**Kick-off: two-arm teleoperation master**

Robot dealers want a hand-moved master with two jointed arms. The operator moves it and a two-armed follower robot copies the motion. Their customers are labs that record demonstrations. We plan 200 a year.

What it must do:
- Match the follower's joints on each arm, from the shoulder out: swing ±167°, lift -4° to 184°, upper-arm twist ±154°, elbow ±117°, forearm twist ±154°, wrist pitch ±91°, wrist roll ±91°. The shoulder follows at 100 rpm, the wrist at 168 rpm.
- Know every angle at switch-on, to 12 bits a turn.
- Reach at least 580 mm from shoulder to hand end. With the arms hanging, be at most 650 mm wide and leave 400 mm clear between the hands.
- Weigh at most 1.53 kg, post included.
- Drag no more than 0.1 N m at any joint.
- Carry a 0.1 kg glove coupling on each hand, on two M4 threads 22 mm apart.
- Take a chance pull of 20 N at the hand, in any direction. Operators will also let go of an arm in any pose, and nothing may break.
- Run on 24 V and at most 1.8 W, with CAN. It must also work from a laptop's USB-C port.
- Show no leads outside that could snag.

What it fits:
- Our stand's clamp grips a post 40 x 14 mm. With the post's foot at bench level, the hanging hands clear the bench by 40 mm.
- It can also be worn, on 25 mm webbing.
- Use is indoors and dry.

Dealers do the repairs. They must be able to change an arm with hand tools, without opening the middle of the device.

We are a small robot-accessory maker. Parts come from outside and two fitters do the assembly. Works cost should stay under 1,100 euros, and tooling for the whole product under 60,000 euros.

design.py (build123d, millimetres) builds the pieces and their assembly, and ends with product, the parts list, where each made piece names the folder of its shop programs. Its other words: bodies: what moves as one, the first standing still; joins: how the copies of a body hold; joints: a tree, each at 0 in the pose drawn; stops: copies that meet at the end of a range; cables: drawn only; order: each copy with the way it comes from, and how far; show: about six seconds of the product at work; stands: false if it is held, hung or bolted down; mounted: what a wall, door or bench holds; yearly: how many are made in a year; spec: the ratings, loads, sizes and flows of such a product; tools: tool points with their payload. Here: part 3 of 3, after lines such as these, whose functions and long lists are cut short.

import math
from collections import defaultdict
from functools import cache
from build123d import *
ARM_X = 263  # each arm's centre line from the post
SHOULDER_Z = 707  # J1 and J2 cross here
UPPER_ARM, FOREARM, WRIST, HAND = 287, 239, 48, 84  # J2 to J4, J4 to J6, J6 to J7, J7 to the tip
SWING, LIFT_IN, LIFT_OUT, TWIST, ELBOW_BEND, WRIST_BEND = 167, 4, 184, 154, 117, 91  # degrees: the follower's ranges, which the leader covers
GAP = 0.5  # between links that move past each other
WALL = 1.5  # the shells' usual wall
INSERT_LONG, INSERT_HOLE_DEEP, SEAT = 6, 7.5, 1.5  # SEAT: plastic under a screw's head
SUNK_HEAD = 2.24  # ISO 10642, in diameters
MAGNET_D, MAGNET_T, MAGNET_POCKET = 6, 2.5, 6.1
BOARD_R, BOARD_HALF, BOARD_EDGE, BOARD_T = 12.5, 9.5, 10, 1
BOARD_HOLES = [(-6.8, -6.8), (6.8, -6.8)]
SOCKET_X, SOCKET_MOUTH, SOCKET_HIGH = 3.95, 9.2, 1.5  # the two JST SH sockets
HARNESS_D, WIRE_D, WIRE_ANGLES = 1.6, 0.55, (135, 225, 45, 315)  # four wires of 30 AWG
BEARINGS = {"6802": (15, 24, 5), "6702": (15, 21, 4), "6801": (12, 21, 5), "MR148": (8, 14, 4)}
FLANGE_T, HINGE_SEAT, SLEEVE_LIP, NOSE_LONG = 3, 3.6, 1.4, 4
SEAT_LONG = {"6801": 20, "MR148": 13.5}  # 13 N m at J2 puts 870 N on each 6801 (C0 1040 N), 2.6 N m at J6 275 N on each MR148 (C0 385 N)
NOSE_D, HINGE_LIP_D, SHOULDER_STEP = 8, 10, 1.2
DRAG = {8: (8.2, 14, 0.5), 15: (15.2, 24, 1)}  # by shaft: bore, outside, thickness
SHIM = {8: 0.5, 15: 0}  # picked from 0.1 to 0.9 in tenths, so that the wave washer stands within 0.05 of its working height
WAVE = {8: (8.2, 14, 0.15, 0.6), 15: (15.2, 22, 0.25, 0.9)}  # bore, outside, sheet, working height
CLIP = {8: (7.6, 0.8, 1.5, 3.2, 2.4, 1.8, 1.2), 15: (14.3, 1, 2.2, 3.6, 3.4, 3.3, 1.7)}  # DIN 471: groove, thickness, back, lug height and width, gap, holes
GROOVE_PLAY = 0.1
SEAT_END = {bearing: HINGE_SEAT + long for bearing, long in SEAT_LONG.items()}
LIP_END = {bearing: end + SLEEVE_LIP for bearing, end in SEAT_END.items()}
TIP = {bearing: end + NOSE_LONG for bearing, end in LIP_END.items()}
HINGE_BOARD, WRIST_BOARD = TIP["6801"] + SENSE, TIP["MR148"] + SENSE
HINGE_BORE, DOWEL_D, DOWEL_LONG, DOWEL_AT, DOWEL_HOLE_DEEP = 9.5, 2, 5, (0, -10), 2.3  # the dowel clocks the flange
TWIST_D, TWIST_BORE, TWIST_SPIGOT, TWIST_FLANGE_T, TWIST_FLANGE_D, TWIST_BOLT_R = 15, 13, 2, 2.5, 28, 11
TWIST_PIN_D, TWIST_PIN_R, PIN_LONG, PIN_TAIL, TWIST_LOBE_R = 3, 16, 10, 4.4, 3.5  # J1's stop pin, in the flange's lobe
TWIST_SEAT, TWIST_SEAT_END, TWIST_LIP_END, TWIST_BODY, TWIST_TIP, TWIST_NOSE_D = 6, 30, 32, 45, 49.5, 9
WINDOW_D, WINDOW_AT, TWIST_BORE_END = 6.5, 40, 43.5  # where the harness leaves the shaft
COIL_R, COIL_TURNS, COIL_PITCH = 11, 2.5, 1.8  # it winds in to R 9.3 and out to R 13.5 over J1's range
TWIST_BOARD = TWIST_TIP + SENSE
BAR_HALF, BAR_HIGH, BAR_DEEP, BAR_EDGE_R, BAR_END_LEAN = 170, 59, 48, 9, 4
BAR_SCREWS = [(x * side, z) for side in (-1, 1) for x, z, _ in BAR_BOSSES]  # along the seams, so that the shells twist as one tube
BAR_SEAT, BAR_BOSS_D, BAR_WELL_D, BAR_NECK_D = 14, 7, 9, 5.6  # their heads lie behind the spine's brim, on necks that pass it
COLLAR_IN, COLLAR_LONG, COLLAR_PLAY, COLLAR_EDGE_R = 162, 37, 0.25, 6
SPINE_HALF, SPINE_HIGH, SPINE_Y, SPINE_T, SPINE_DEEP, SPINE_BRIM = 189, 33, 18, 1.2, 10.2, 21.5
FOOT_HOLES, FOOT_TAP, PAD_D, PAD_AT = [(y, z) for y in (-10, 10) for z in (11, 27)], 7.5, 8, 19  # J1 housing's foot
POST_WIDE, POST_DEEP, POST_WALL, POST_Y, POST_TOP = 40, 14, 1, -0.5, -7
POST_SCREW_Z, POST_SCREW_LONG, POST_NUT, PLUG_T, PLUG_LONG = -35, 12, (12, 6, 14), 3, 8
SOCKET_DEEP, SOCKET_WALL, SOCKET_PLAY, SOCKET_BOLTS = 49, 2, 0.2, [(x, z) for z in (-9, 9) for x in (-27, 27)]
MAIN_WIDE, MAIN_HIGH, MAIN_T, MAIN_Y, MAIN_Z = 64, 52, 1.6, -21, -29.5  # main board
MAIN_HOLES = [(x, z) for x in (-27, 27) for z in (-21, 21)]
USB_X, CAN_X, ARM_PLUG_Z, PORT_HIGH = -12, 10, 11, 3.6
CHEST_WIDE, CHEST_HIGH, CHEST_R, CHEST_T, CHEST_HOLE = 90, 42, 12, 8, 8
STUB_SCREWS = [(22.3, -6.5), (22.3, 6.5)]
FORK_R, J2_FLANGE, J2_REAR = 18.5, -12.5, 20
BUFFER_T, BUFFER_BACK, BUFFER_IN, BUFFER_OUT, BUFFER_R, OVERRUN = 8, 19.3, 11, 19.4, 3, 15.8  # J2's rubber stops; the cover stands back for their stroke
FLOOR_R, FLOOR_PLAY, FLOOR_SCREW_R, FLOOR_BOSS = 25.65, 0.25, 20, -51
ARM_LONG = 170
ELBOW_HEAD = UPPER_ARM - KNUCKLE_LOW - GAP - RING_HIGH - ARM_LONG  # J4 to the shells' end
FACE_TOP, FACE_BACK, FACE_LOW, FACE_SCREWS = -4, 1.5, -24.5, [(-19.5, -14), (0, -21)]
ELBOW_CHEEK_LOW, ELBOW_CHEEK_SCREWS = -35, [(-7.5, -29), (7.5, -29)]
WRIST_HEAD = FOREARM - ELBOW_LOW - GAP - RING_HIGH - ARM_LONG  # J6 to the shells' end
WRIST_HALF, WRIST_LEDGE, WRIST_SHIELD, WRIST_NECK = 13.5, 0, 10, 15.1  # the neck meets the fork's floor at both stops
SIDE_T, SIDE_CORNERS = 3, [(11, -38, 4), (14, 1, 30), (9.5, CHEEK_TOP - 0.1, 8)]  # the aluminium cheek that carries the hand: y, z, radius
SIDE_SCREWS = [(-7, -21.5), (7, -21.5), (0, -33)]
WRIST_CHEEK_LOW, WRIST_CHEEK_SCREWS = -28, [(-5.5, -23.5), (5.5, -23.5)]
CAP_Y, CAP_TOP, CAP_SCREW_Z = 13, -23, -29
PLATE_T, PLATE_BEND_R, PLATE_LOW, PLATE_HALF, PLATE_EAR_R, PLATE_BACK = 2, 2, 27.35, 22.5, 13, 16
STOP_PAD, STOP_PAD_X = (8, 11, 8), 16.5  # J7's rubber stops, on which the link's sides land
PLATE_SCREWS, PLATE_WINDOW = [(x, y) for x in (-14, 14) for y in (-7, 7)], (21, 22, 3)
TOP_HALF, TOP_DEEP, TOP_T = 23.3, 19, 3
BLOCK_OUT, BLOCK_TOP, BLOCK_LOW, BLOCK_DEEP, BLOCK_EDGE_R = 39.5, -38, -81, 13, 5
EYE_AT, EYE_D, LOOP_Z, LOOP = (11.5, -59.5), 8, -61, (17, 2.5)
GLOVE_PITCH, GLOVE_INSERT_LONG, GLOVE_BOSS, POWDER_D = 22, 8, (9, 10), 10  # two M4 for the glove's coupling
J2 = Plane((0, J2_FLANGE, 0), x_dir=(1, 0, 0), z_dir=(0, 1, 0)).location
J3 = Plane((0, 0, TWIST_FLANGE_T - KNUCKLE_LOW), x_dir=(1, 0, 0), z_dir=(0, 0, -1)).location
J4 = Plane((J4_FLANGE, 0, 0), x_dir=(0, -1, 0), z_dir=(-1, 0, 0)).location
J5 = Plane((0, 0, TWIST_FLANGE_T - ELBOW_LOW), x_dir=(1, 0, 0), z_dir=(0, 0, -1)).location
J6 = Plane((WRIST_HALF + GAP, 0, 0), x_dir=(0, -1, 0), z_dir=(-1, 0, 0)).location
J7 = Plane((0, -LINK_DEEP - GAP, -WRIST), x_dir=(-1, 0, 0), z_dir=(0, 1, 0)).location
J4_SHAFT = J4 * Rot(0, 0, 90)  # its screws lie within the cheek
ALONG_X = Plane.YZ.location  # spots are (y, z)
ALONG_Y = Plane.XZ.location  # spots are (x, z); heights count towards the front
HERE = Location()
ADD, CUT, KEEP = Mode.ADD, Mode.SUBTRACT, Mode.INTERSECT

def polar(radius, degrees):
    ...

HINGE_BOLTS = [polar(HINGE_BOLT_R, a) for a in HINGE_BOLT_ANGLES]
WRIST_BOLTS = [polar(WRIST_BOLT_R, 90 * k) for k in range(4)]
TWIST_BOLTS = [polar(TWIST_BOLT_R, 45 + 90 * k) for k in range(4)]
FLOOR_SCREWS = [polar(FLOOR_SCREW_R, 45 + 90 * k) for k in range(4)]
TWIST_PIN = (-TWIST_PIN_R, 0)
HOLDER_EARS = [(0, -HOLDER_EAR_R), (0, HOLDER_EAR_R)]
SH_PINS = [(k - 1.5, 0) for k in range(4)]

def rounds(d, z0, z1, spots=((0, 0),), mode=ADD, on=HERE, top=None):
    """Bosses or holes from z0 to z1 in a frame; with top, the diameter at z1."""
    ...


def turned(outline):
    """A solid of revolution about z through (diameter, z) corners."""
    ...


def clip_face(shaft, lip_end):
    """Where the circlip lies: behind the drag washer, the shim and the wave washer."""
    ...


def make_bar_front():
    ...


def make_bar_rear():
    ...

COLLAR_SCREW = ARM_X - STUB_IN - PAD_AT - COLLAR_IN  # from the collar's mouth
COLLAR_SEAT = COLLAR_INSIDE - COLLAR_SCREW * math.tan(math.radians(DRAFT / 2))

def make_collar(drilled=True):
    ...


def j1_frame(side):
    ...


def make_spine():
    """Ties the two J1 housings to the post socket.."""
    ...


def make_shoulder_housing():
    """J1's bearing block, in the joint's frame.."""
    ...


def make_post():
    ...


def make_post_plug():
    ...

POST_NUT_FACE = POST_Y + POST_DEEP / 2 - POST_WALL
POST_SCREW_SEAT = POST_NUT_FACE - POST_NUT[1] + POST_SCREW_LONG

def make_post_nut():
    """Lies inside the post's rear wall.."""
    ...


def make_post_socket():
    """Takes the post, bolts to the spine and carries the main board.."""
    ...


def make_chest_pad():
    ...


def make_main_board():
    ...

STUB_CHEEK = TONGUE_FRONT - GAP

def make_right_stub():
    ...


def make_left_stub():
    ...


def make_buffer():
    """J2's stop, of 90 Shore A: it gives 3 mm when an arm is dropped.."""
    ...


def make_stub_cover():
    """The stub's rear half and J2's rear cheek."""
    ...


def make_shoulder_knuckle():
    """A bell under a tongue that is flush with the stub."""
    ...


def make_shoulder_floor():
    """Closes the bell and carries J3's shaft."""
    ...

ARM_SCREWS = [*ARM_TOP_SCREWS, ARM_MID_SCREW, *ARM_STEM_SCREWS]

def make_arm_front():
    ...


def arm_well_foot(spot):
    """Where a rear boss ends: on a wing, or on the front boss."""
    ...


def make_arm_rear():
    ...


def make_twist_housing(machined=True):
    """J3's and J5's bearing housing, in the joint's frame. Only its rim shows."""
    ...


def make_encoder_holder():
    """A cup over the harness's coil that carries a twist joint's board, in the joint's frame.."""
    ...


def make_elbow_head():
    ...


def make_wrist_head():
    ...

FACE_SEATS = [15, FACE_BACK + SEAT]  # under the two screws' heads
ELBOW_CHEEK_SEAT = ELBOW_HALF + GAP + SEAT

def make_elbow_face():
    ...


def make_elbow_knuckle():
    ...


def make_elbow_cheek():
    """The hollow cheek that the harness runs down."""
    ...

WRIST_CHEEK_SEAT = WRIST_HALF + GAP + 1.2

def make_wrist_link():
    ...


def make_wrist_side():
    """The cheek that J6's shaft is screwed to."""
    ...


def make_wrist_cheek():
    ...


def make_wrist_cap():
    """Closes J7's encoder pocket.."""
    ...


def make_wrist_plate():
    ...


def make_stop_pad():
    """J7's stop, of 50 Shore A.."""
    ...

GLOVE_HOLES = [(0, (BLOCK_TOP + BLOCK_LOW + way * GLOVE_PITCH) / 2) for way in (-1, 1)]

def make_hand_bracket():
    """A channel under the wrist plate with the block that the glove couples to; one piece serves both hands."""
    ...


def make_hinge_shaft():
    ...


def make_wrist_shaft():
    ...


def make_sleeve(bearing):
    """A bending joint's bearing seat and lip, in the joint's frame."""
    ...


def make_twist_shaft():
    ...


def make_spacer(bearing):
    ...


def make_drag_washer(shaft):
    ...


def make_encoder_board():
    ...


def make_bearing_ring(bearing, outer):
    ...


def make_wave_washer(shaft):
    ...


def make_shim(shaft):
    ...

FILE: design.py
@cache
def make_circlip(shaft):
    floor, thick, back, lug, wide, gap, hole = CLIP[shaft]
    inner, across = floor / 2, (gap + wide) / 2
    with BuildPart() as clip:
        with BuildSketch():
            with Locations((0, 0.2 * back)):
                Circle(inner + 0.8 * back)
            with Locations((-across, -0.6 * inner), (across, -0.6 * inner)):
                Rectangle(wide, inner + lug, align=(Align.CENTER, Align.MAX))
            Circle(inner + lug, mode=KEEP)
            Circle(inner, mode=CUT)
            Rectangle(gap, inner + 2 * lug, align=(Align.CENTER, Align.MAX), mode=CUT)
            with Locations(*[(x, -math.sqrt((inner + lug - hole) ** 2 - across**2)) for x in (-across, across)]):
                Circle(hole / 2, mode=CUT)
        extrude(amount=thick)
    return clip.part


@cache
def make_rod(d, length, edge):
    """A dowel pin or a magnet."""
    with BuildPart() as rod:
        rounds(d, 0, length)
        chamfer(rod.edges().filter_by(GeomType.CIRCLE), edge)
    return rod.part


@cache
def make_insert(d, length):
    with BuildPart() as insert:
        rounds(d + 1, -length, 0)
        rounds(d, -length, 0, mode=CUT)
    return insert.part


@cache
def make_screw(kind, d, length):
    tip = [(0, -length), (0.2 * d, -length), (d, 0.8 * d - length)] if kind == "TAPPING" else [(0, -length), (0.76 * d, -length), (d, 0.12 * d - length)]
    head = {"ISO4762": [(d, 0), (1.9 * d, 0), (1.9 * d, 0.9 * d), (1.75 * d, d)],
            "ISO7380": [(d, 0), (1.9 * d, 0), (1.9 * d, 0.08 * d), (1.55 * d, 0.33 * d), (0.85 * d, 0.55 * d)],
            "ISO10642": [(d, (d - SUNK_HEAD * d) / 2), (SUNK_HEAD * d, 0)],
            "TAPPING": [(d, 0), (1.9 * d, 0), (1.9 * d, 0.48 * d), (1.3 * d, 0.83 * d)]}[kind]
    top = head[-1][1]
    with BuildPart() as screw:
        add(turned([*tip, *head, (0, top)]))
        with BuildSketch(Plane.XY.offset(top)):
            if kind == "TAPPING":
                Rectangle(d, 0.25 * d)
                Rectangle(0.25 * d, d)
            else:
                RegularPolygon((0.75 if kind == "ISO4762" else 0.65) * d / 2, 6, major_radius=False)
        extrude(amount=-0.4 * d, mode=CUT)
    return screw.part


# ================================================================ copies, bodies and order of assembly
places, bodies, joins, order, joints, stops, cables = defaultdict(list), defaultdict(list), [], [], [], [], []
AXIS = Pos(0, 0, SHOULDER_Z)
FLIP = Rot(0, 180, 0)
LOCKED_M2, LOCKED_M3, SUNK_M2X5, SUNK_M2X6, SUNK_M3 = (f"Joint screw {size}, thread lock" for size in ("M2x5", "M3x8", "M2x5 countersunk", "M2x6 countersunk", "M3x8 countersunk"))
X, Y, Z = Vector(1, 0, 0), Vector(0, 1, 0), Vector(0, 0, 1)


def fit(piece, body, place):
    """One more copy of a piece; gives its name."""
    places[piece].append(place)
    bodies[body].append(name := f"{piece}-{len(places[piece])}")
    return name


def way_of(place):
    return Plane(place).z_dir


def put(copies, way=None, travel=40):
    step = {"put": [copies] if isinstance(copies, str) else copies}
    return {**step, "from": list(way), "travel": travel} if way else step


def group(name, steps):
    order.append({"group": name, "steps": steps})
    return "@" + name


def screws(piece, body, frame, spots, seat, way=1):
    """Screws at spots of a frame, their heads seated at that height and facing up (1) or down (-1) it."""
    return put([fit(piece, body, frame * Pos(x, y, seat) * (HERE if way > 0 else FLIP)) for x, y in spots], way_of(frame) * way, 45)


def inserts(piece, host, body, frame, spots, seat, way=1):
    step = screws(piece, body, frame, spots, seat, way)
    joins.extend([insert, host, "press"] for insert in step["put"])  # knurled and set hot
    return step


def rings(bearing, place, housing_body, shaft_body):
    return fit(f"Bearing {bearing} outer ring", housing_body, place), fit(f"Bearing {bearing} inner ring", shaft_body, place)


def bearing_stack(bearing, frame, seat, end, housing, housing_body, shaft, shaft_body):
    """A twist joint's two bearings with their spacer, pressed into one bore against its lip."""
    width, steps = BEARINGS[bearing][2], []
    for at in (end - width, seat):
        outer, inner = rings(bearing, frame * Pos(0, 0, at), housing_body, shaft_body)
        joins.extend([[outer, housing, "press"], [inner, shaft, "press"]])  # the inner ring is a push fit, which the wave washer can move
        steps.append(put([outer, inner], -way_of(frame)))
    spacer = fit(f"Spacer {bearing}", housing_body, frame * Pos(0, 0, seat + width))
    return [steps[0], put(spacer, -way_of(frame)), steps[1]]


def shaft_stack(bearing, frame, sleeve, sleeve_body, shaft, shaft_body):
    """A bending joint's two bearings with their spacer, pressed by their inner rings on to the shaft, whose flange stands on the anvil."""
    width, steps = BEARINGS[bearing][2], []
    for at in (HINGE_SEAT, SEAT_END[bearing] - width):
        outer, inner = rings(bearing, frame * Pos(0, 0, at), sleeve_body, shaft_body)
        joins.extend([[inner, shaft, "press"], [outer, sleeve, "glue"]])  # anaerobic retaining compound with activator; it cures under the wave washer's load
        steps.append(put([outer, inner], way_of(frame)))
    spacer = fit(f"Spacer {bearing}", shaft_body, frame * Pos(0, 0, HINGE_SEAT + width))
    return [steps[0], put(spacer, way_of(frame)), steps[1]]


def drag_stack(size, frame, lip_end, body):
    """The circlip holds the shaft in, and the wave washer presses the drag washer on the lip."""
    shim = lip_end + DRAG[size][2]
    stack = [("Drag washer", lip_end), *[("Shim", shim)] * bool(SHIM[size]), ("Wave washer", shim + SHIM[size]), ("Circlip", clip_face(size, lip_end))]
    return [put(fit(f"{piece} {size}", body, frame * Pos(0, 0, at)), way_of(frame)) for piece, at in stack]


def shaft_set(name, piece, body, frame, tip, pin=None):
    """A shaft with its magnet and, if given, a pin (piece, place) in its flange: the pin's copy, the shaft's, and the group."""
    shaft, magnet = fit(piece, body, frame), fit("Magnet", body, frame * Pos(0, 0, tip - MAGNET_T))
    joins.append([magnet, shaft, "glue"])
    steps = [put(shaft), put(magnet, way_of(frame))]
    if pin:
        pin = fit(pin[0], body, frame * pin[1])
        joins.append([pin, shaft, "press"])
        steps.append(put(pin, -way_of(frame)))
    return pin, shaft, group(name + " shaft", steps)


def bonded(piece, host, body, place):
    joins.append([copy := fit(piece, body, place), host, "glue"])
    return copy


def encoder(frame, at, body):
    board = fit("Encoder board", body, frame * Pos(0, 0, at + BOARD_T) * FLIP)
    return [put(board, way_of(frame)), screws("Screw ST2x6", body, frame, BOARD_HOLES, at + BOARD_T)]


def joint(name, on, moves, at, axis, low, high, stop, high_stop=None):
    joints.append({"name": name, "type": "hinge", "on": on, "moves": moves, "at": list(at.position), "axis": list(axis), "range": [low, high], "holds_by": "hand"})
    stops.extend({"joint": name, "at": end, "between": pair} for end, pair in ((low, stop), (high, high_stop or stop)))


def twist_joint(name, frame, host_body, housing_piece, bearing, body, holder_screw, tooth=None):
    """Builds a twist joint on to a knuckle or stub: the steps, and the pair that stops it. Where no piece has a tooth, it gets a pin."""
    pin, shaft, made = shaft_set(name, "Twist shaft", host_body, frame, TWIST_TIP, None if tooth else ("Stop pin", Pos(*TWIST_PIN, -PIN_TAIL)))
    housing, way = fit(housing_piece, body, frame), way_of(frame)
    pressed = group(name + " housing", [put(housing), *bearing_stack(bearing, frame, TWIST_SEAT, TWIST_SEAT_END, housing, body, shaft, host_body)])
    steps = [put(made, way), screws(LOCKED_M3, host_body, frame, TWIST_BOLTS, TWIST_FLANGE_T), put(pressed, way, 60), *drag_stack(TWIST_D, frame, TWIST_LIP_END, host_body),
             put(fit("Encoder holder", body, frame), way), screws(holder_screw, body, frame, HOLDER_EARS, TWIST_LIP_END + SEAT), *encoder(frame, TWIST_BOARD, body)]
    return steps, [tooth or pin, housing]


def bending_joint(name, frame, piece, bearing, tongue, body, fork_body, shaft_frame=None):
    """The step that bonds a bending joint into a tongue. It is built up on its shaft and shimmed first."""
    dowel = ("Dowel", Pos(*DOWEL_AT, FLANGE_T - DOWEL_LONG)) if piece == "Hinge shaft" else None
    _, shaft, made = shaft_set(name, piece, fork_body, shaft_frame or frame, TIP[bearing], dowel)
    sleeve, way = bonded(f"Sleeve {bearing}", tongue, body, frame), way_of(frame)
    steps = [put(made), *shaft_stack(bearing, frame, sleeve, body, shaft, fork_body), put(sleeve, way), *drag_stack(NOSE_D, frame, LIP_END[bearing], fork_body)]
    return put(group(name + " bearings", steps), -way)


def close_arm(body, top):
    """The two shells of a long link, closed over a twist housing and a head's stem: the front shell's copy, and the steps after it."""
    front, rear = fit("Arm front shell", body, top), fit("Arm rear shell", body, top)
    closing = [fit("Screw ST2.5x10", body, top * ALONG_Y * Pos(*spot, -arm_well_foot(spot) - SEAT) * FLIP) for spot in ARM_SCREWS]
    return front, [put(rear, Y), put(closing, Y, 45)]


def rounded_way(legs):
    """Through corners (body, place, points), each rounded to three times the harness's diameter or more: body, point and direction."""
    corners = [(body, (place * Pos(*point)).position) for body, place, points in legs for point in points]
    runs = [b - a for (_, a), (_, b) in zip(corners, corners[1:])]
    needs = [0, *(3 * HARNESS_D * math.tan(math.radians(a.get_angle(b)) / 2) for a, b in zip(runs, runs[1:])), 0]
    room = [min(run.length / (a + b), 2.5) for run, a, b in zip(runs, needs, needs[1:])]
    ways = [run.normalized() for run in runs]
    points = [(*corners[0], ways[0])]
    for k, ((body, at), before, after) in enumerate(zip(corners[1:], ways, ways[1:])):
        reach, half_cos = needs[k + 1] * min(room[k:k + 2]), (before + after).length / 2
        middle = at + (after - before) * (reach / 2 / (1 + half_cos))
        for point, way in ((at - before * reach, before), (middle, (before + after).normalized()), (at + after * reach, after)):
            if min((point - other).length for other in (points[-1][1], corners[-1][1])) > 2:
                points.append((body, point, way))
    return [*points, (*corners[-1], ways[-1])]


def harness(*legs):
    """Four wires side by side that fan out to a plug's pins at each end. The pins count along x of the first and the last leg."""
    points, across, runs = rounded_way(legs), [Plane(legs[0][1]).x_dir], [0]
    for (_, a, _), (_, b, way) in zip(points, points[1:]):
        across.append((across[-1] - way * across[-1].dot(way)).normalized())
        runs.append(runs[-1] + (b - a).length)
    twist = across[-1].get_signed_angle(Plane(legs[-1][1]).x_dir, points[-1][2])
    for wire, colour in enumerate(("red", "black", "yellow", "white")):
        through = []
        for k, ((body, point, way), x_dir, run) in enumerate(zip(points, across, runs)):
            fan = max(0, 1 - min(run, runs[-1] - run) / (5 * SH_PINS[-1][0]))
            spot = Vector(polar((HARNESS_D - WIRE_D) / 2, WIRE_ANGLES[wire])) * (1 - fan) + Vector(SH_PINS[wire]) * fan
            through.append([body, list(Plane(point, x_dir, way).from_local_coords(spot.rotate(Axis.Z, twist * k / (len(points) - 1)))), list(way)])
        cables.append({"d": WIRE_D, "finish": f"{colour} plastic", "through": through})


def plug(side, board):
    """The mouth of an encoder board's inlet (1) or outlet (-1), in the joint's frame."""
    return side * SOCKET_X, SOCKET_MOUTH, board - SOCKET_HIGH


def through_twist(frame, shaft_body, body, side):
    """Down the hollow shaft, out of its window, loosely round it, and through the holder to a plug. The coil is heat-set on a mandrel, and its lead is fed from the window inward.
    A bead of silicone holds it in the window and in the holder's slot. At J1's outlet (-1) it passes behind the board, clear of the spine."""
    level, start, corners = TWIST_BOARD - SOCKET_HIGH, WINDOW_AT - 1, round(6 * COIL_TURNS)
    coil = [(*polar(COIL_R / math.cos(math.radians(30)), 180 + 60 * k), start + k * COIL_PITCH / 6) for k in range(1, corners)]
    turn = [(13.6, 5, level), (14.6, 16.2, level), (SOCKET_X, 16.2, level)] if side > 0 else [(12.9, 1, level), (11, 6, level + 11), (-SOCKET_X, 17, level + 11), (-SOCKET_X, 17, level)]
    return [(shaft_body, frame, [(3.5, 0, 0), (3.5, 0, start), (-16.5, 0, start), *coil[:corners // 2]]),
            (body, frame, [*coil[corners // 2:], (13, -5.5, coil[-1][2] + 0.6), *turn, plug(side, TWIST_BOARD)])]

def down_arm(twist, bend, board, centre, body):
    """From a twist joint's outlet, past the shells' bosses, to the inlet of the bending joint below."""
    x, y, z = plug(-1, TWIST_BOARD)
    inlet = (bend * Pos(*plug(1, board))).position
    return [(body, twist, [(x, y, z), (x, 15.5, z), (x, 15.5, 64), (-7.5, 4.5, 88)]), (body, centre, [(-7.5, -4.5, 27), (inlet.X, inlet.Y, 16)]), (body, centre * bend, [plug(1, board)])]


def build_arm(side, label):
    """One arm from the hand up: the groups of its stub and of all that hangs on it, and the steps that join the two."""
    stub_b, shoulder_b, upper_b, elbow_b, fore_b, wrist_b, hand_b = (f"{label} {link}" for link in ("stub", "shoulder", "upper arm", "elbow", "forearm", "wrist", "hand"))
    j1, j2, j3, j4, j5, j6, j7 = (f"{label} J{k}" for k in range(1, 8))
    shoulder = AXIS * Pos(side * ARM_X, 0, 0)
    elbow = shoulder * Pos(0, 0, -UPPER_ARM)
    wrist = elbow * Pos(0, 0, -FOREARM)
    hand = wrist * Pos(0, 0, -WRIST)
    swing = AXIS * j1_frame(side)

    stub = fit(f"{label.title()} stub", stub_b, shoulder)
    j1_steps, j1_stop = twist_joint(j1, swing, stub_b, "Shoulder housing", "6802", "frame", "Screw M2x5")
    upper = shoulder * Rot(0, 0, 90 - 90 * side) * ALONG_Y * Pos(0, 0, (-side * (STUB_CHEEK + BUFFER_T / 2)))
    buffers = [bonded("Buffer", stub, stub_b, upper * Rot(turn, 0, 0) * Pos(0, 0, -BUFFER_T / 2)) for turn in (180, 0)]
    stub_group = group(stub_b + " unit", [put(stub), put(buffers, Y), *j1_steps])

    knuckle, floor = fit("Shoulder knuckle", shoulder_b, shoulder), fit("Shoulder floor", shoulder_b, shoulder)
    j2_step = bending_joint(j2, shoulder * J2, "Hinge shaft", "6801", knuckle, shoulder_b, stub_b)
    j3_steps, j3_stop = twist_joint(j3, shoulder * J3, shoulder_b, "Twist housing", "6702", upper_b, "Screw ST2x6", floor)
    floor_group = group(j3 + " floor", [put(floor), inserts("Insert M3", floor, shoulder_b, shoulder * J3, TWIST_BOLTS, 0)])
    shoulder_group = group(shoulder_b + " unit", [put(knuckle), j2_step, put(floor_group, -Z), screws("Screw ST2.5x10", shoulder_b, shoulder, FLOOR_SCREWS, FLOOR_BOSS - SEAT, -1), *j3_steps])

    elbow_head, elbow_knuckle, elbow_face = fit("Elbow head", upper_b, elbow), fit("Elbow knuckle", elbow_b, elbow), fit("Elbow face", elbow_b, elbow)
    j4_steps = [bending_joint(j4, elbow * J4, "Hinge shaft", "6801", elbow_head, upper_b, elbow_b, elbow * J4_SHAFT), *encoder(elbow * J4, HINGE_BOARD, upper_b)]
    j5_steps, j5_stop = twist_joint(j5, elbow * J5, elbow_b, "Twist housing", "6702", fore_b, "Screw ST2x6", elbow_knuckle)
    elbow_group = group(elbow_b + " unit", [
        put(elbow_knuckle), inserts("Insert M3", elbow_knuckle, elbow_b, elbow * J5, TWIST_BOLTS, 0), *j5_steps,
        put(group(j4 + " head", [put(elbow_head), *j4_steps]), -X), screws(LOCKED_M2, elbow_b, elbow * J4_SHAFT, HINGE_BOLTS, -2, -1),
        put(fit("Elbow cheek", elbow_b, elbow), -X), screws("Screw ST2x6", elbow_b, elbow * ALONG_X, ELBOW_CHEEK_SCREWS, -ELBOW_CHEEK_SEAT, -1),
        put(elbow_face, -Y), *(screws("Screw ST2x6", elbow_b, elbow * ALONG_Y, [spot], seat) for spot, seat in zip(FACE_SCREWS, FACE_SEATS))])

    wrist_head, link, plate = fit("Wrist head", fore_b, wrist), fit("Wrist link", wrist_b, wrist), fit("Wrist plate", hand_b, hand)
    j6_steps = [bending_joint(j6, wrist * J6, "Wrist shaft", "MR148", wrist_head, fore_b, wrist_b), *encoder(wrist * J6, WRIST_BOARD, fore_b)]
    j7_steps = [bending_joint(j7, wrist * J7, "Wrist shaft", "MR148", link, wrist_b, hand_b), *encoder(wrist * J7, WRIST_BOARD, wrist_b)]
    cheek, grip = wrist * ALONG_X * Pos(0, 0, WRIST_HALF + GAP), hand * Rot(0, 0, 90 + 90 * side)
    wrist_side, bracket = fit("Wrist side", wrist_b, cheek), fit("Hand bracket", hand_b, grip)
    pads = {way: bonded("Stop pad", plate, hand_b, hand * Pos(way * STOP_PAD_X, 0, PLATE_T - PLATE_LOW)) for way in (-1, 1)}
    bracket_group = group(hand_b + " bracket", [put(bracket), inserts("Insert M4", bracket, hand_b, grip * ALONG_X, GLOVE_HOLES, BLOCK_OUT)])
    wrist_group = group(wrist_b + " unit", [
        put(link), inserts("Insert M3", link, wrist_b, cheek, SIDE_SCREWS, 0), *j7_steps, put(wrist_side, X), screws(SUNK_M3, wrist_b, cheek, SIDE_SCREWS, SIDE_T),
        put(group(j6 + " head", [put(wrist_head), *j6_steps]), -X), screws(SUNK_M2X6, wrist_b, cheek, WRIST_BOLTS, SIDE_T),
        put(fit("Wrist cheek", wrist_b, wrist), -X), screws("Screw ST2x6", wrist_b, wrist * ALONG_X, WRIST_CHEEK_SCREWS, -WRIST_CHEEK_SEAT, -1),
        put(fit("Wrist cap", wrist_b, wrist), Y), screws("Screw ST2x6", wrist_b, wrist * ALONG_Y, [(0, CAP_SCREW_Z)], -CAP_Y - SEAT, -1),
        put(group(hand_b + " plate", [put(plate), put(list(pads.values()), Z)]), -Y), screws(SUNK_M2X5, hand_b, wrist * J7, WRIST_BOLTS, -PLATE_T, -1),
        put(bracket_group, -Z), screws(LOCKED_M2, hand_b, hand, PLATE_SCREWS, -PLATE_LOW - TOP_T, -1)])

    fore_front, fore_steps = close_arm(fore_b, wrist * Pos(0, 0, WRIST_HEAD + ARM_LONG))
    upper_front, upper_steps = close_arm(upper_b, elbow * Pos(0, 0, ELBOW_HEAD + ARM_LONG))
    arm_group = group(label + " arm", [put(fore_front), put(wrist_group, Y, 70), put(elbow_group, Y, 70), *fore_steps, put(upper_front, -Y), put(shoulder_group, Y, 70), *upper_steps])
    turn = shoulder * Rot(0, 90 - 90 * side, 0)
    # J2's board goes in last, with the lead from the stub and the lead from the arm plugged into it.
    hang = [put(arm_group, Y, 70), screws(LOCKED_M2, stub_b, shoulder * J2, HINGE_BOLTS, -2, -1), *encoder(shoulder * J2, HINGE_BOARD, shoulder_b),
            put(fit("Stub cover", stub_b, turn), Y), screws("Screw M2x5", stub_b, turn * ALONG_Y, [(-x, z) for x, z in STUB_SCREWS], -SEAT, -1)]

    joint(j1, "frame", stub_b, shoulder, -X, -SWING, SWING, j1_stop)
    joint(j2, stub_b, shoulder_b, shoulder, Y * -side, -LIFT_IN, LIFT_OUT, *([buffer, knuckle] for buffer in buffers))
    joint(j3, shoulder_b, upper_b, shoulder * J3, Z * side, -TWIST, TWIST, j3_stop)
    joint(j4, upper_b, elbow_b, elbow, -X, -ELBOW_BEND, ELBOW_BEND, [elbow_knuckle, elbow_head], [elbow_face, elbow_head])
    joint(j5, elbow_b, fore_b, elbow * J5, Z * side, -TWIST, TWIST, j5_stop)
    joint(j6, fore_b, wrist_b, wrist, -X, -WRIST_BEND, WRIST_BEND, [link, wrist_head])
    joint(j7, wrist_b, hand_b, hand, Y * -side, -WRIST_BEND, WRIST_BEND, *[[pads[-1], link], [pads[1], wrist_side]][::side])

    x, y, z = plug(1, TWIST_BOARD)
    outlet = AXIS * Plane((side * (MAIN_WIDE / 2 - 0.8), MAIN_Y - MAIN_T - SOCKET_HIGH, MAIN_Z + ARM_PLUG_Z), x_dir=Z * side, z_dir=X * side).location
    harness(("frame", outlet, [(0, 0, 0), (0, 0, 17)]), ("frame", AXIS, [(side * 84, -4, -16)]), ("frame", swing, [(x, 15.5, 84), (x, 15.5, z), (x, y, z)]))
    coil = [(body, place, points[::-1]) for body, place, points in through_twist(swing, stub_b, "frame", -1)[::-1]]
    behind, level = J2_REAR + 2.7, J2_FLANGE + HINGE_BOARD - SOCKET_HIGH
    harness(*coil, (stub_b, shoulder, [(-side * 50, 3.5, 0), (-side * 27, behind, 0), (0, behind, 0)]),
            (shoulder_b, shoulder, [(0, behind, -10), (0, 15.5, -15), (0, 12, -30), (0, 0, -42), (2, 0, -56), (SOCKET_X, 11, -56), (SOCKET_X, level, -34)]), (shoulder_b, shoulder * J2, [plug(1, HINGE_BOARD)]))
    harness((shoulder_b, shoulder * J2, [plug(-1, HINGE_BOARD)]), (shoulder_b, shoulder, [(-SOCKET_X, level, -36), (-SOCKET_X, 9, -56), (3.5, 0, -68)]), *through_twist(shoulder * J3, shoulder_b, upper_b, 1))
    harness(*down_arm(shoulder * J3, J4, HINGE_BOARD, elbow, upper_b))
    harness((upper_b, elbow * J4, [plug(-1, HINGE_BOARD)]), (upper_b, elbow, [(-11.4, SOCKET_X, 19), (4.5, 5, 21), (4.5, 5, 33), (-8, 1, 33), (-10.5, 0, 12.5)]),
            (elbow_b, elbow, [(-19, 0, 9), (-19, 0, -29), (3.5, 0, -29)]), *through_twist(elbow * J5, elbow_b, fore_b, 1))
    harness(*down_arm(elbow * J5, J6, WRIST_BOARD, wrist, fore_b))
    harness((fore_b, wrist * J6, [plug(-1, WRIST_BOARD)]), (fore_b, wrist, [(-9, SOCKET_X, 15), (5, 5, 15), (5, 4, 23.5), (-7, 0, 23.5), (-9.5, 0, 14), (-12.6, 0, 10)]),
            (wrist_b, wrist, [(-15.1, 0, -4), (-15.1, 0, -19.5), (-SOCKET_X, 1.5, -26), (-SOCKET_X, 6, -33)]), (wrist_b, wrist * J7, [plug(1, WRIST_BOARD)]))
    return stub_group, hang


(right_stub, right_steps), (left_stub, left_steps) = build_arm(1, "right"), build_arm(-1, "left")
BAR, SPINE_BACK = AXIS * ALONG_Y, -SPINE_Y - SPINE_T
MAIN = BAR * Pos(0, MAIN_Z, -MAIN_Y)
spine, socket, bar_front = fit("Spine", "frame", AXIS), fit("Post socket", "frame", AXIS), fit("Bar front shell", "frame", AXIS)
bar_rear, post, post_plug = fit("Bar rear shell", "frame", AXIS), fit("Post", "frame", Pos(0, POST_Y, PLUG_T)), fit("Post plug", "frame", Pos(0, POST_Y, 0))
chest_pad = fit("Chest pad", "frame", BAR * Pos(0, 0, -BAR_DEEP / 2 - CHEST_T))
post_nut = fit("Post nut", "frame", BAR * Pos(0, POST_SCREW_Z, -POST_NUT_FACE))
joins += [[post_plug, post, "glue"], [post_nut, post, "glue"], [chest_pad, bar_rear, "glue"]]
socket_group = group("socket", [put(socket), inserts("Insert M3", socket, "frame", BAR, SOCKET_BOLTS, -SPINE_Y, -1),
                                put(fit("Main board", "frame", MAIN), -Y), screws("Screw ST2.5x10", "frame", MAIN, MAIN_HOLES, MAIN_T)])
front_group = group("front", [put(bar_front), inserts("Insert M3", bar_front, "frame", BAR, BAR_SCREWS, 0, -1)])
post_group = group("post", [put(post), put(post_plug, -Z), put(post_nut, Z, 50)])
order += [put(spine), put(socket_group, -Y, 60), screws("Screw M3x8", "frame", BAR, SOCKET_BOLTS[:2], SPINE_BACK, -1)]
for hand_side, stub_unit in ((1, right_stub), (-1, left_stub)):
    order += [put(stub_unit, -Y, 60), screws(LOCKED_M3, "frame", AXIS * j1_frame(hand_side) * ALONG_X, FOOT_HOLES, -SPINE_BACK)]
order += [put(bar_rear, Y, 60), screws("Screw M3x8", "frame", BAR, SOCKET_BOLTS[2:], SPINE_BACK - SEAT, -1),  # the main board's leads are plugged in before the front goes on
          put(front_group, -Y, 70), screws("Screw M3x20", "frame", BAR, BAR_SCREWS, -BAR_SEAT, -1)]
for hand_side in (1, -1):
    collar = AXIS * Plane((hand_side * COLLAR_IN, 0, 0), x_dir=(0, 0, -hand_side), z_dir=(hand_side, 0, 0)).location
    order += [put(fit("Collar", "frame", collar), X * hand_side, 130), screws("Screw M3x8", "frame", collar * ALONG_Y, [(0, COLLAR_SCREW)], -COLLAR_SEAT - WALL - 0.02, -1)]
order += [put(post_group, -Z, 70), screws("Screw M5x12", "frame", BAR, [(0, POST_SCREW_Z)], -POST_SCREW_SEAT, -1), put(chest_pad, Y), *right_steps, *left_steps]


def copies(piece, shape):
    return [place * shape for place in places[piece]]


if __name__ == "__main__":
    assembly = Compound(children=[
        *copies("Spine", make_spine()),  # Spine
        *copies("Post socket", make_post_socket()),  # Post socket
        *copies("Post", make_post()),  # Post
        *copies("Post plug", make_post_plug()),  # Post plug
        *copies("Post nut", make_post_nut()),  # Post nut
        *copies("Bar front shell", make_bar_front()),  # Bar front shell
        *copies("Bar rear shell", make_bar_rear()),  # Bar rear shell
        *copies("Collar", make_collar()),  # Collar
        *copies("Chest pad", make_chest_pad()),  # Chest pad
        *copies("Main board", make_main_board()),  # Main board
        *copies("Shoulder housing", make_shoulder_housing()),  # Shoulder housing
        *copies("Right stub", make_right_stub()),  # Right stub
        *copies("Left stub", make_left_stub()),  # Left stub
        *copies("Stub cover", make_stub_cover()),  # Stub cover
        *copies("Buffer", make_buffer()),  # Buffer
        *copies("Shoulder knuckle", make_shoulder_knuckle()),  # Shoulder knuckle
        *copies("Shoulder floor", make_shoulder_floor()),  # Shoulder floor
        *copies("Twist housing", make_twist_housing()),  # Twist housing
        *copies("Arm front shell", make_arm_front()),  # Arm front shell
        *copies("Arm rear shell", make_arm_rear()),  # Arm rear shell
        *copies("Elbow head", make_elbow_head()),  # Elbow head
        *copies("Elbow knuckle", make_elbow_knuckle()),  # Elbow knuckle
        *copies("Elbow cheek", make_elbow_cheek()),  # Elbow cheek
        *copies("Elbow face", make_elbow_face()),  # Elbow face
        *copies("Wrist head", make_wrist_head()),  # Wrist head
        *copies("Wrist link", make_wrist_link()),  # Wrist link
        *copies("Wrist side", make_wrist_side()),  # Wrist side
        *copies("Wrist cheek", make_wrist_cheek()),  # Wrist cheek
        *copies("Wrist cap", make_wrist_cap()),  # Wrist cap
        *copies("Wrist plate", make_wrist_plate()),  # Wrist plate
        *copies("Stop pad", make_stop_pad()),  # Stop pad
        *copies("Hand bracket", make_hand_bracket()),  # Hand bracket
        *copies("Twist shaft", make_twist_shaft()),  # Twist shaft
        *copies("Hinge shaft", make_hinge_shaft()),  # Hinge shaft
        *copies("Wrist shaft", make_wrist_shaft()),  # Wrist shaft
        *copies("Sleeve 6801", make_sleeve("6801")),  # Sleeve 6801
        *copies("Sleeve MR148", make_sleeve("MR148")),  # Sleeve MR148
        *copies("Encoder holder", make_encoder_holder()),  # Encoder holder
        *copies("Encoder board", make_encoder_board()),  # Encoder board
        *copies("Spacer 6802", make_spacer("6802")),  # Spacer 6802
        *copies("Bearing 6802 outer ring", make_bearing_ring("6802", True)),  # Bearing 6802 outer ring
        *copies("Bearing 6802 inner ring", make_bearing_ring("6802", False)),  # Bearing 6802 inner ring
        *copies("Spacer 6702", make_spacer("6702")),  # Spacer 6702
        *copies("Bearing 6702 outer ring", make_bearing_ring("6702", True)),  # Bearing 6702 outer ring
        *copies("Bearing 6702 inner ring", make_bearing_ring("6702", False)),  # Bearing 6702 inner ring
        *copies("Spacer 6801", make_spacer("6801")),  # Spacer 6801
        *copies("Bearing 6801 outer ring", make_bearing_ring("6801", True)),  # Bearing 6801 outer ring
        *copies("Bearing 6801 inner ring", make_bearing_ring("6801", False)),  # Bearing 6801 inner ring
        *copies("Spacer MR148", make_spacer("MR148")),  # Spacer MR148
        *copies("Bearing MR148 outer ring", make_bearing_ring("MR148", True)),  # Bearing MR148 outer ring
        *copies("Bearing MR148 inner ring", make_bearing_ring("MR148", False)),  # Bearing MR148 inner ring
        *copies("Drag washer 15", make_drag_washer(15)),  # Drag washer 15
        *copies("Wave washer 15", make_wave_washer(15)),  # Wave washer 15
        *copies("Circlip 15", make_circlip(15)),  # Circlip 15
        *copies("Drag washer 8", make_drag_washer(8)),  # Drag washer 8
        *copies("Shim 8", make_shim(8)),  # Shim 8
        *copies("Wave washer 8", make_wave_washer(8)),  # Wave washer 8
        *copies("Circlip 8", make_circlip(8)),  # Circlip 8
        *copies("Magnet", make_rod(MAGNET_D, MAGNET_T, 0.15)),  # Magnet
        *copies("Stop pin", make_rod(TWIST_PIN_D, PIN_LONG, 0.3)),  # Stop pin
        *copies("Dowel", make_rod(DOWEL_D, DOWEL_LONG, 0.2)),  # Dowel
        *copies("Insert M3", make_insert(3, INSERT_LONG)),  # Insert M3
        *copies("Insert M4", make_insert(4, GLOVE_INSERT_LONG)),  # Insert M4
        *copies("Screw M2x5", make_screw("ISO4762", 2, 5)),  # Screw M2x5
        *copies("Joint screw M2x5, thread lock", make_screw("ISO4762", 2, 5)),  # Joint screw M2x5, thread lock
        *copies("Joint screw M2x5 countersunk, thread lock", make_screw("ISO10642", 2, 5)),  # Joint screw M2x5 countersunk, thread lock
        *copies("Joint screw M3x8 countersunk, thread lock", make_screw("ISO10642", 3, 8)),  # Joint screw M3x8 countersunk, thread lock
        *copies("Joint screw M2x6 countersunk, thread lock", make_screw("ISO10642", 2, 6)),  # Joint screw M2x6 countersunk, thread lock
        *copies("Joint screw M3x8, thread lock", make_screw("ISO7380", 3, 8)),  # Joint screw M3x8, thread lock
        *copies("Screw M3x8", make_screw("ISO7380", 3, 8)),  # Screw M3x8
        *copies("Screw M3x20", make_screw("ISO7380", 3, 20)),  # Screw M3x20
        *copies("Screw M5x12", make_screw("ISO7380", 5, POST_SCREW_LONG)),  # Screw M5x12
        *copies("Screw ST2x6", make_screw("TAPPING", 2, 6)),  # Screw ST2x6
        *copies("Screw ST2.5x10", make_screw("TAPPING", 2.5, 10)),  # Screw ST2.5x10
    ])


def made(piece, material, finish, **more):
    return {piece: {"folder": piece.lower().replace(" ", "_"), "material": material, "finish": finish, **more}}


WHITE, PAINTED, SILVER, BARE = "#f0f0f0 plastic", "#f0f0f0 paint", "anodised aluminium", "aluminium"
ALLOY, STRONG_ALLOY, SHEET, ACETAL = "aluminium 6061-T6", "aluminium 7075-T6", "aluminium 5052-H32", "acetal (POM)"
BEARING_GRAMS = {"6802": (4.6, 2.4), "6702": (2.1, 1.3), "6801": (4, 1.8), "MR148": (1.3, 0.65)}  # outer ring with balls and shields, inner ring
pieces = {}
for name in ("Bar front shell", "Bar rear shell", "Collar", "Arm front shell", "Arm rear shell", "Encoder holder"):
    pieces |= made(name, "PC-ABS", WHITE)
for name in ("Elbow head", "Elbow knuckle", "Elbow cheek", "Wrist head", "Wrist link", "Wrist cheek", "Wrist cap", "Hand bracket", "Post plug"):
    pieces |= made(name, "PA12", PAINTED)
for name in ("Twist shaft", "Hinge shaft", "Wrist shaft", "Sleeve 6801", "Sleeve MR148", "Shoulder housing", "Post nut"):
    pieces |= made(name, ALLOY, BARE)
pieces |= made("Right stub", STRONG_ALLOY, SILVER) | made("Left stub", STRONG_ALLOY, SILVER) | made("Stub cover", "PA12", "#c8cacc paint") | made("Elbow face", "PA12", "#787878 paint")
pieces |= made("Shoulder knuckle", "PA6-GF30", WHITE) | made("Twist housing", "PA6-GF30", WHITE)
pieces |= made("Shoulder floor", "PA12", "white plastic") | made("Post socket", "PA12", "white plastic") | made("Chest pad", "foam", "light grey foam")
pieces |= made("Spine", SHEET, BARE) | made("Wrist plate", SHEET, PAINTED) | made("Wrist side", SHEET, PAINTED) | made("Post", "aluminium 6063-T6", "#e6e6e6 paint")
pieces |= made("Buffer", "rubber NBR", "light grey rubber") | made("Stop pad", "rubber NBR", "light grey rubber")
pieces |= made("Main board", "FR4", "green") | made("Encoder board", "FR4", "green")
for size, (bore, outside, width) in BEARINGS.items():
    pieces |= made(f"Spacer {size}", ALLOY, BARE) if size in SEAT_LONG else made(f"Spacer {size}", ACETAL, "white plastic")
    for ring, grams in zip(("outer", "inner"), BEARING_GRAMS[size]):
        pieces[f"Bearing {size} {ring} ring"] = {"bought": f"ball bearing {size}-ZZ {bore} x {outside} x {width}", "material": "bearing steel", "finish": "ground steel", "grams": grams}
for size, newtons, grams, clip_metal in ((8, 25, (0.12, 0.22), "phosphor bronze"), (15, 35, (0.4, 0.72), "spring steel")):  # the small circlip lies round the magnet
    pieces |= made(f"Drag washer {size}", ACETAL, "black plastic")
    pieces[f"Wave washer {size}"] = {"bought": f"wave spring washer {size} x {WAVE[size][1]} x {WAVE[size][2]}, for {size} mm shaft, {newtons} N", "material": "spring steel", "finish": "bright steel", "grams": grams[0], "flexible": True}
    pieces[f"Circlip {size}"] = {"bought": f"shaft circlip DIN 471 {size} x {CLIP[size][1]}, groove {CLIP[size][0]} x {CLIP[size][1] + GROOVE_PLAY:.1f}", "material": clip_metal, "finish": clip_metal, "grams": grams[1], "flexible": True}
pieces |= {"Magnet": {"bought": "MAGNET 6x2.5"},  # magnetised across its diameter
           "Stop pin": {"bought": "hardened dowel pin 3 m6 x 10, steel, ISO 8734", "material": "hardened steel, 60 HRC", "finish": "ground steel", "grams": 0.55},
           "Shim 8": {"bought": "shim ring 8 x 14 x 0.5, steel, DIN 988", "material": "steel", "finish": "bright steel", "grams": 0.4}, "Dowel": {"bought": "ISO2338 2x5"},
           SUNK_M2X5: {"bought": "ISO10642 M2x5"}, SUNK_M2X6: {"bought": "ISO10642 M2x6"}, SUNK_M3: {"bought": "ISO10642 M3x8"}, "Insert M4": {"bought": "INSERT M4x8"},
           "Insert M3": {"bought": "INSERT M3x6"}, "Screw M2x5": {"bought": "ISO4762 M2x5"}, "Screw M3x8": {"bought": "ISO7380 M3x8"}, "Screw M3x20": {"bought": "ISO7380 M3x20"}, "Screw M5x12": {"bought": "ISO7380 M5x12"},
           LOCKED_M2: {"bought": "ISO4762 M2x5", "finish": "blackened steel"}, LOCKED_M3: {"bought": "ISO7380 M3x8"},
           "Screw ST2x6": {"bought": "TAPPING 2x6", "material": "stainless steel 304", "finish": "stainless steel"},  # not magnetic: they stand beside the sensors
           "Screw ST2.5x10": {"bought": "TAPPING 2.5x10"}}


def pose(right, left, seconds):
    return {"move": {f"{label} J{k}": angle for label, angles in (("right", right), ("left", left)) for k, angle in enumerate(angles, 1)}, "seconds": seconds}


product = {
    "name": "Dual-arm teleoperation leader (passive master device)",
    "yearly": 200,
    "pieces": pieces,
    "bodies": {"frame": bodies["frame"], **bodies},
    "joins": joins,
    "joints": joints,
    "stops": stops,
    "tools": [{"on": f"Hand bracket-{k}", "at": [side * (ARM_X - BLOCK_OUT), 0, SHOULDER_Z - UPPER_ARM - FOREARM - WRIST + LOOP_Z], "payload_kg": 0.1} for k, side in ((1, 1), (2, -1))],
    # 24 V, 0.075 A and CAN from a Micro-Fit socket, or 5 V from USB-C, both under the boss -> main board: fuse, step-down converter to 5 V, regulator to 3.3 V.
    # 3.3 V, 0.1 A to each arm: one chain of seven leads (3.3 V, ground, a serial line each way) from the main board through the encoder boards of J1 to J7.
    # The joints are passive: there is no motor, brake or fan, and the stop button is the follower's.
    "cables": cables,
    "order": order,  # the leads are laid by hand before the pieces that cover them go on, and plugged into each board before it goes in
    "show": [pose((25, 12, 0, 70, 0, 0, 0), (25, 12, 0, 70, 0, 0, 0), 1.2), pose((60, 10, 25, 40, 80, 35, -25), (20, 35, -30, 95, -60, -40, 30), 1.4),
             pose((20, 100, -60, 60, -85, -50, 45), (70, 10, 25, 30, 80, 45, -35), 1.6), pose((35, 20, 15, 117, 30, 20, 0), (35, 95, -40, 70, 0, 0, 50), 1.2), pose((0,) * 7, (0,) * 7, 1.4)],
    "stands": False,
    "mounted": [post],  # a stand's clamp holds the post; when it is worn, straps hold the bar instead
    "spec": {"grams": 1530, "size": [583, None, 738], "volts": 24, "watts": 1.8,
             "loads": [*({"on": "Hand bracket-1", "newtons": 20, "way": way} for way in ([0, 0, -1], [-1, 0, 0], [0, -1, 0])),
                       *({"joint": f"right J{k}", "newton_metres": t} for k, t in enumerate((13, 13, 7.4, 7.4, 2.6, 2.6, 1.7), 1))]},
}
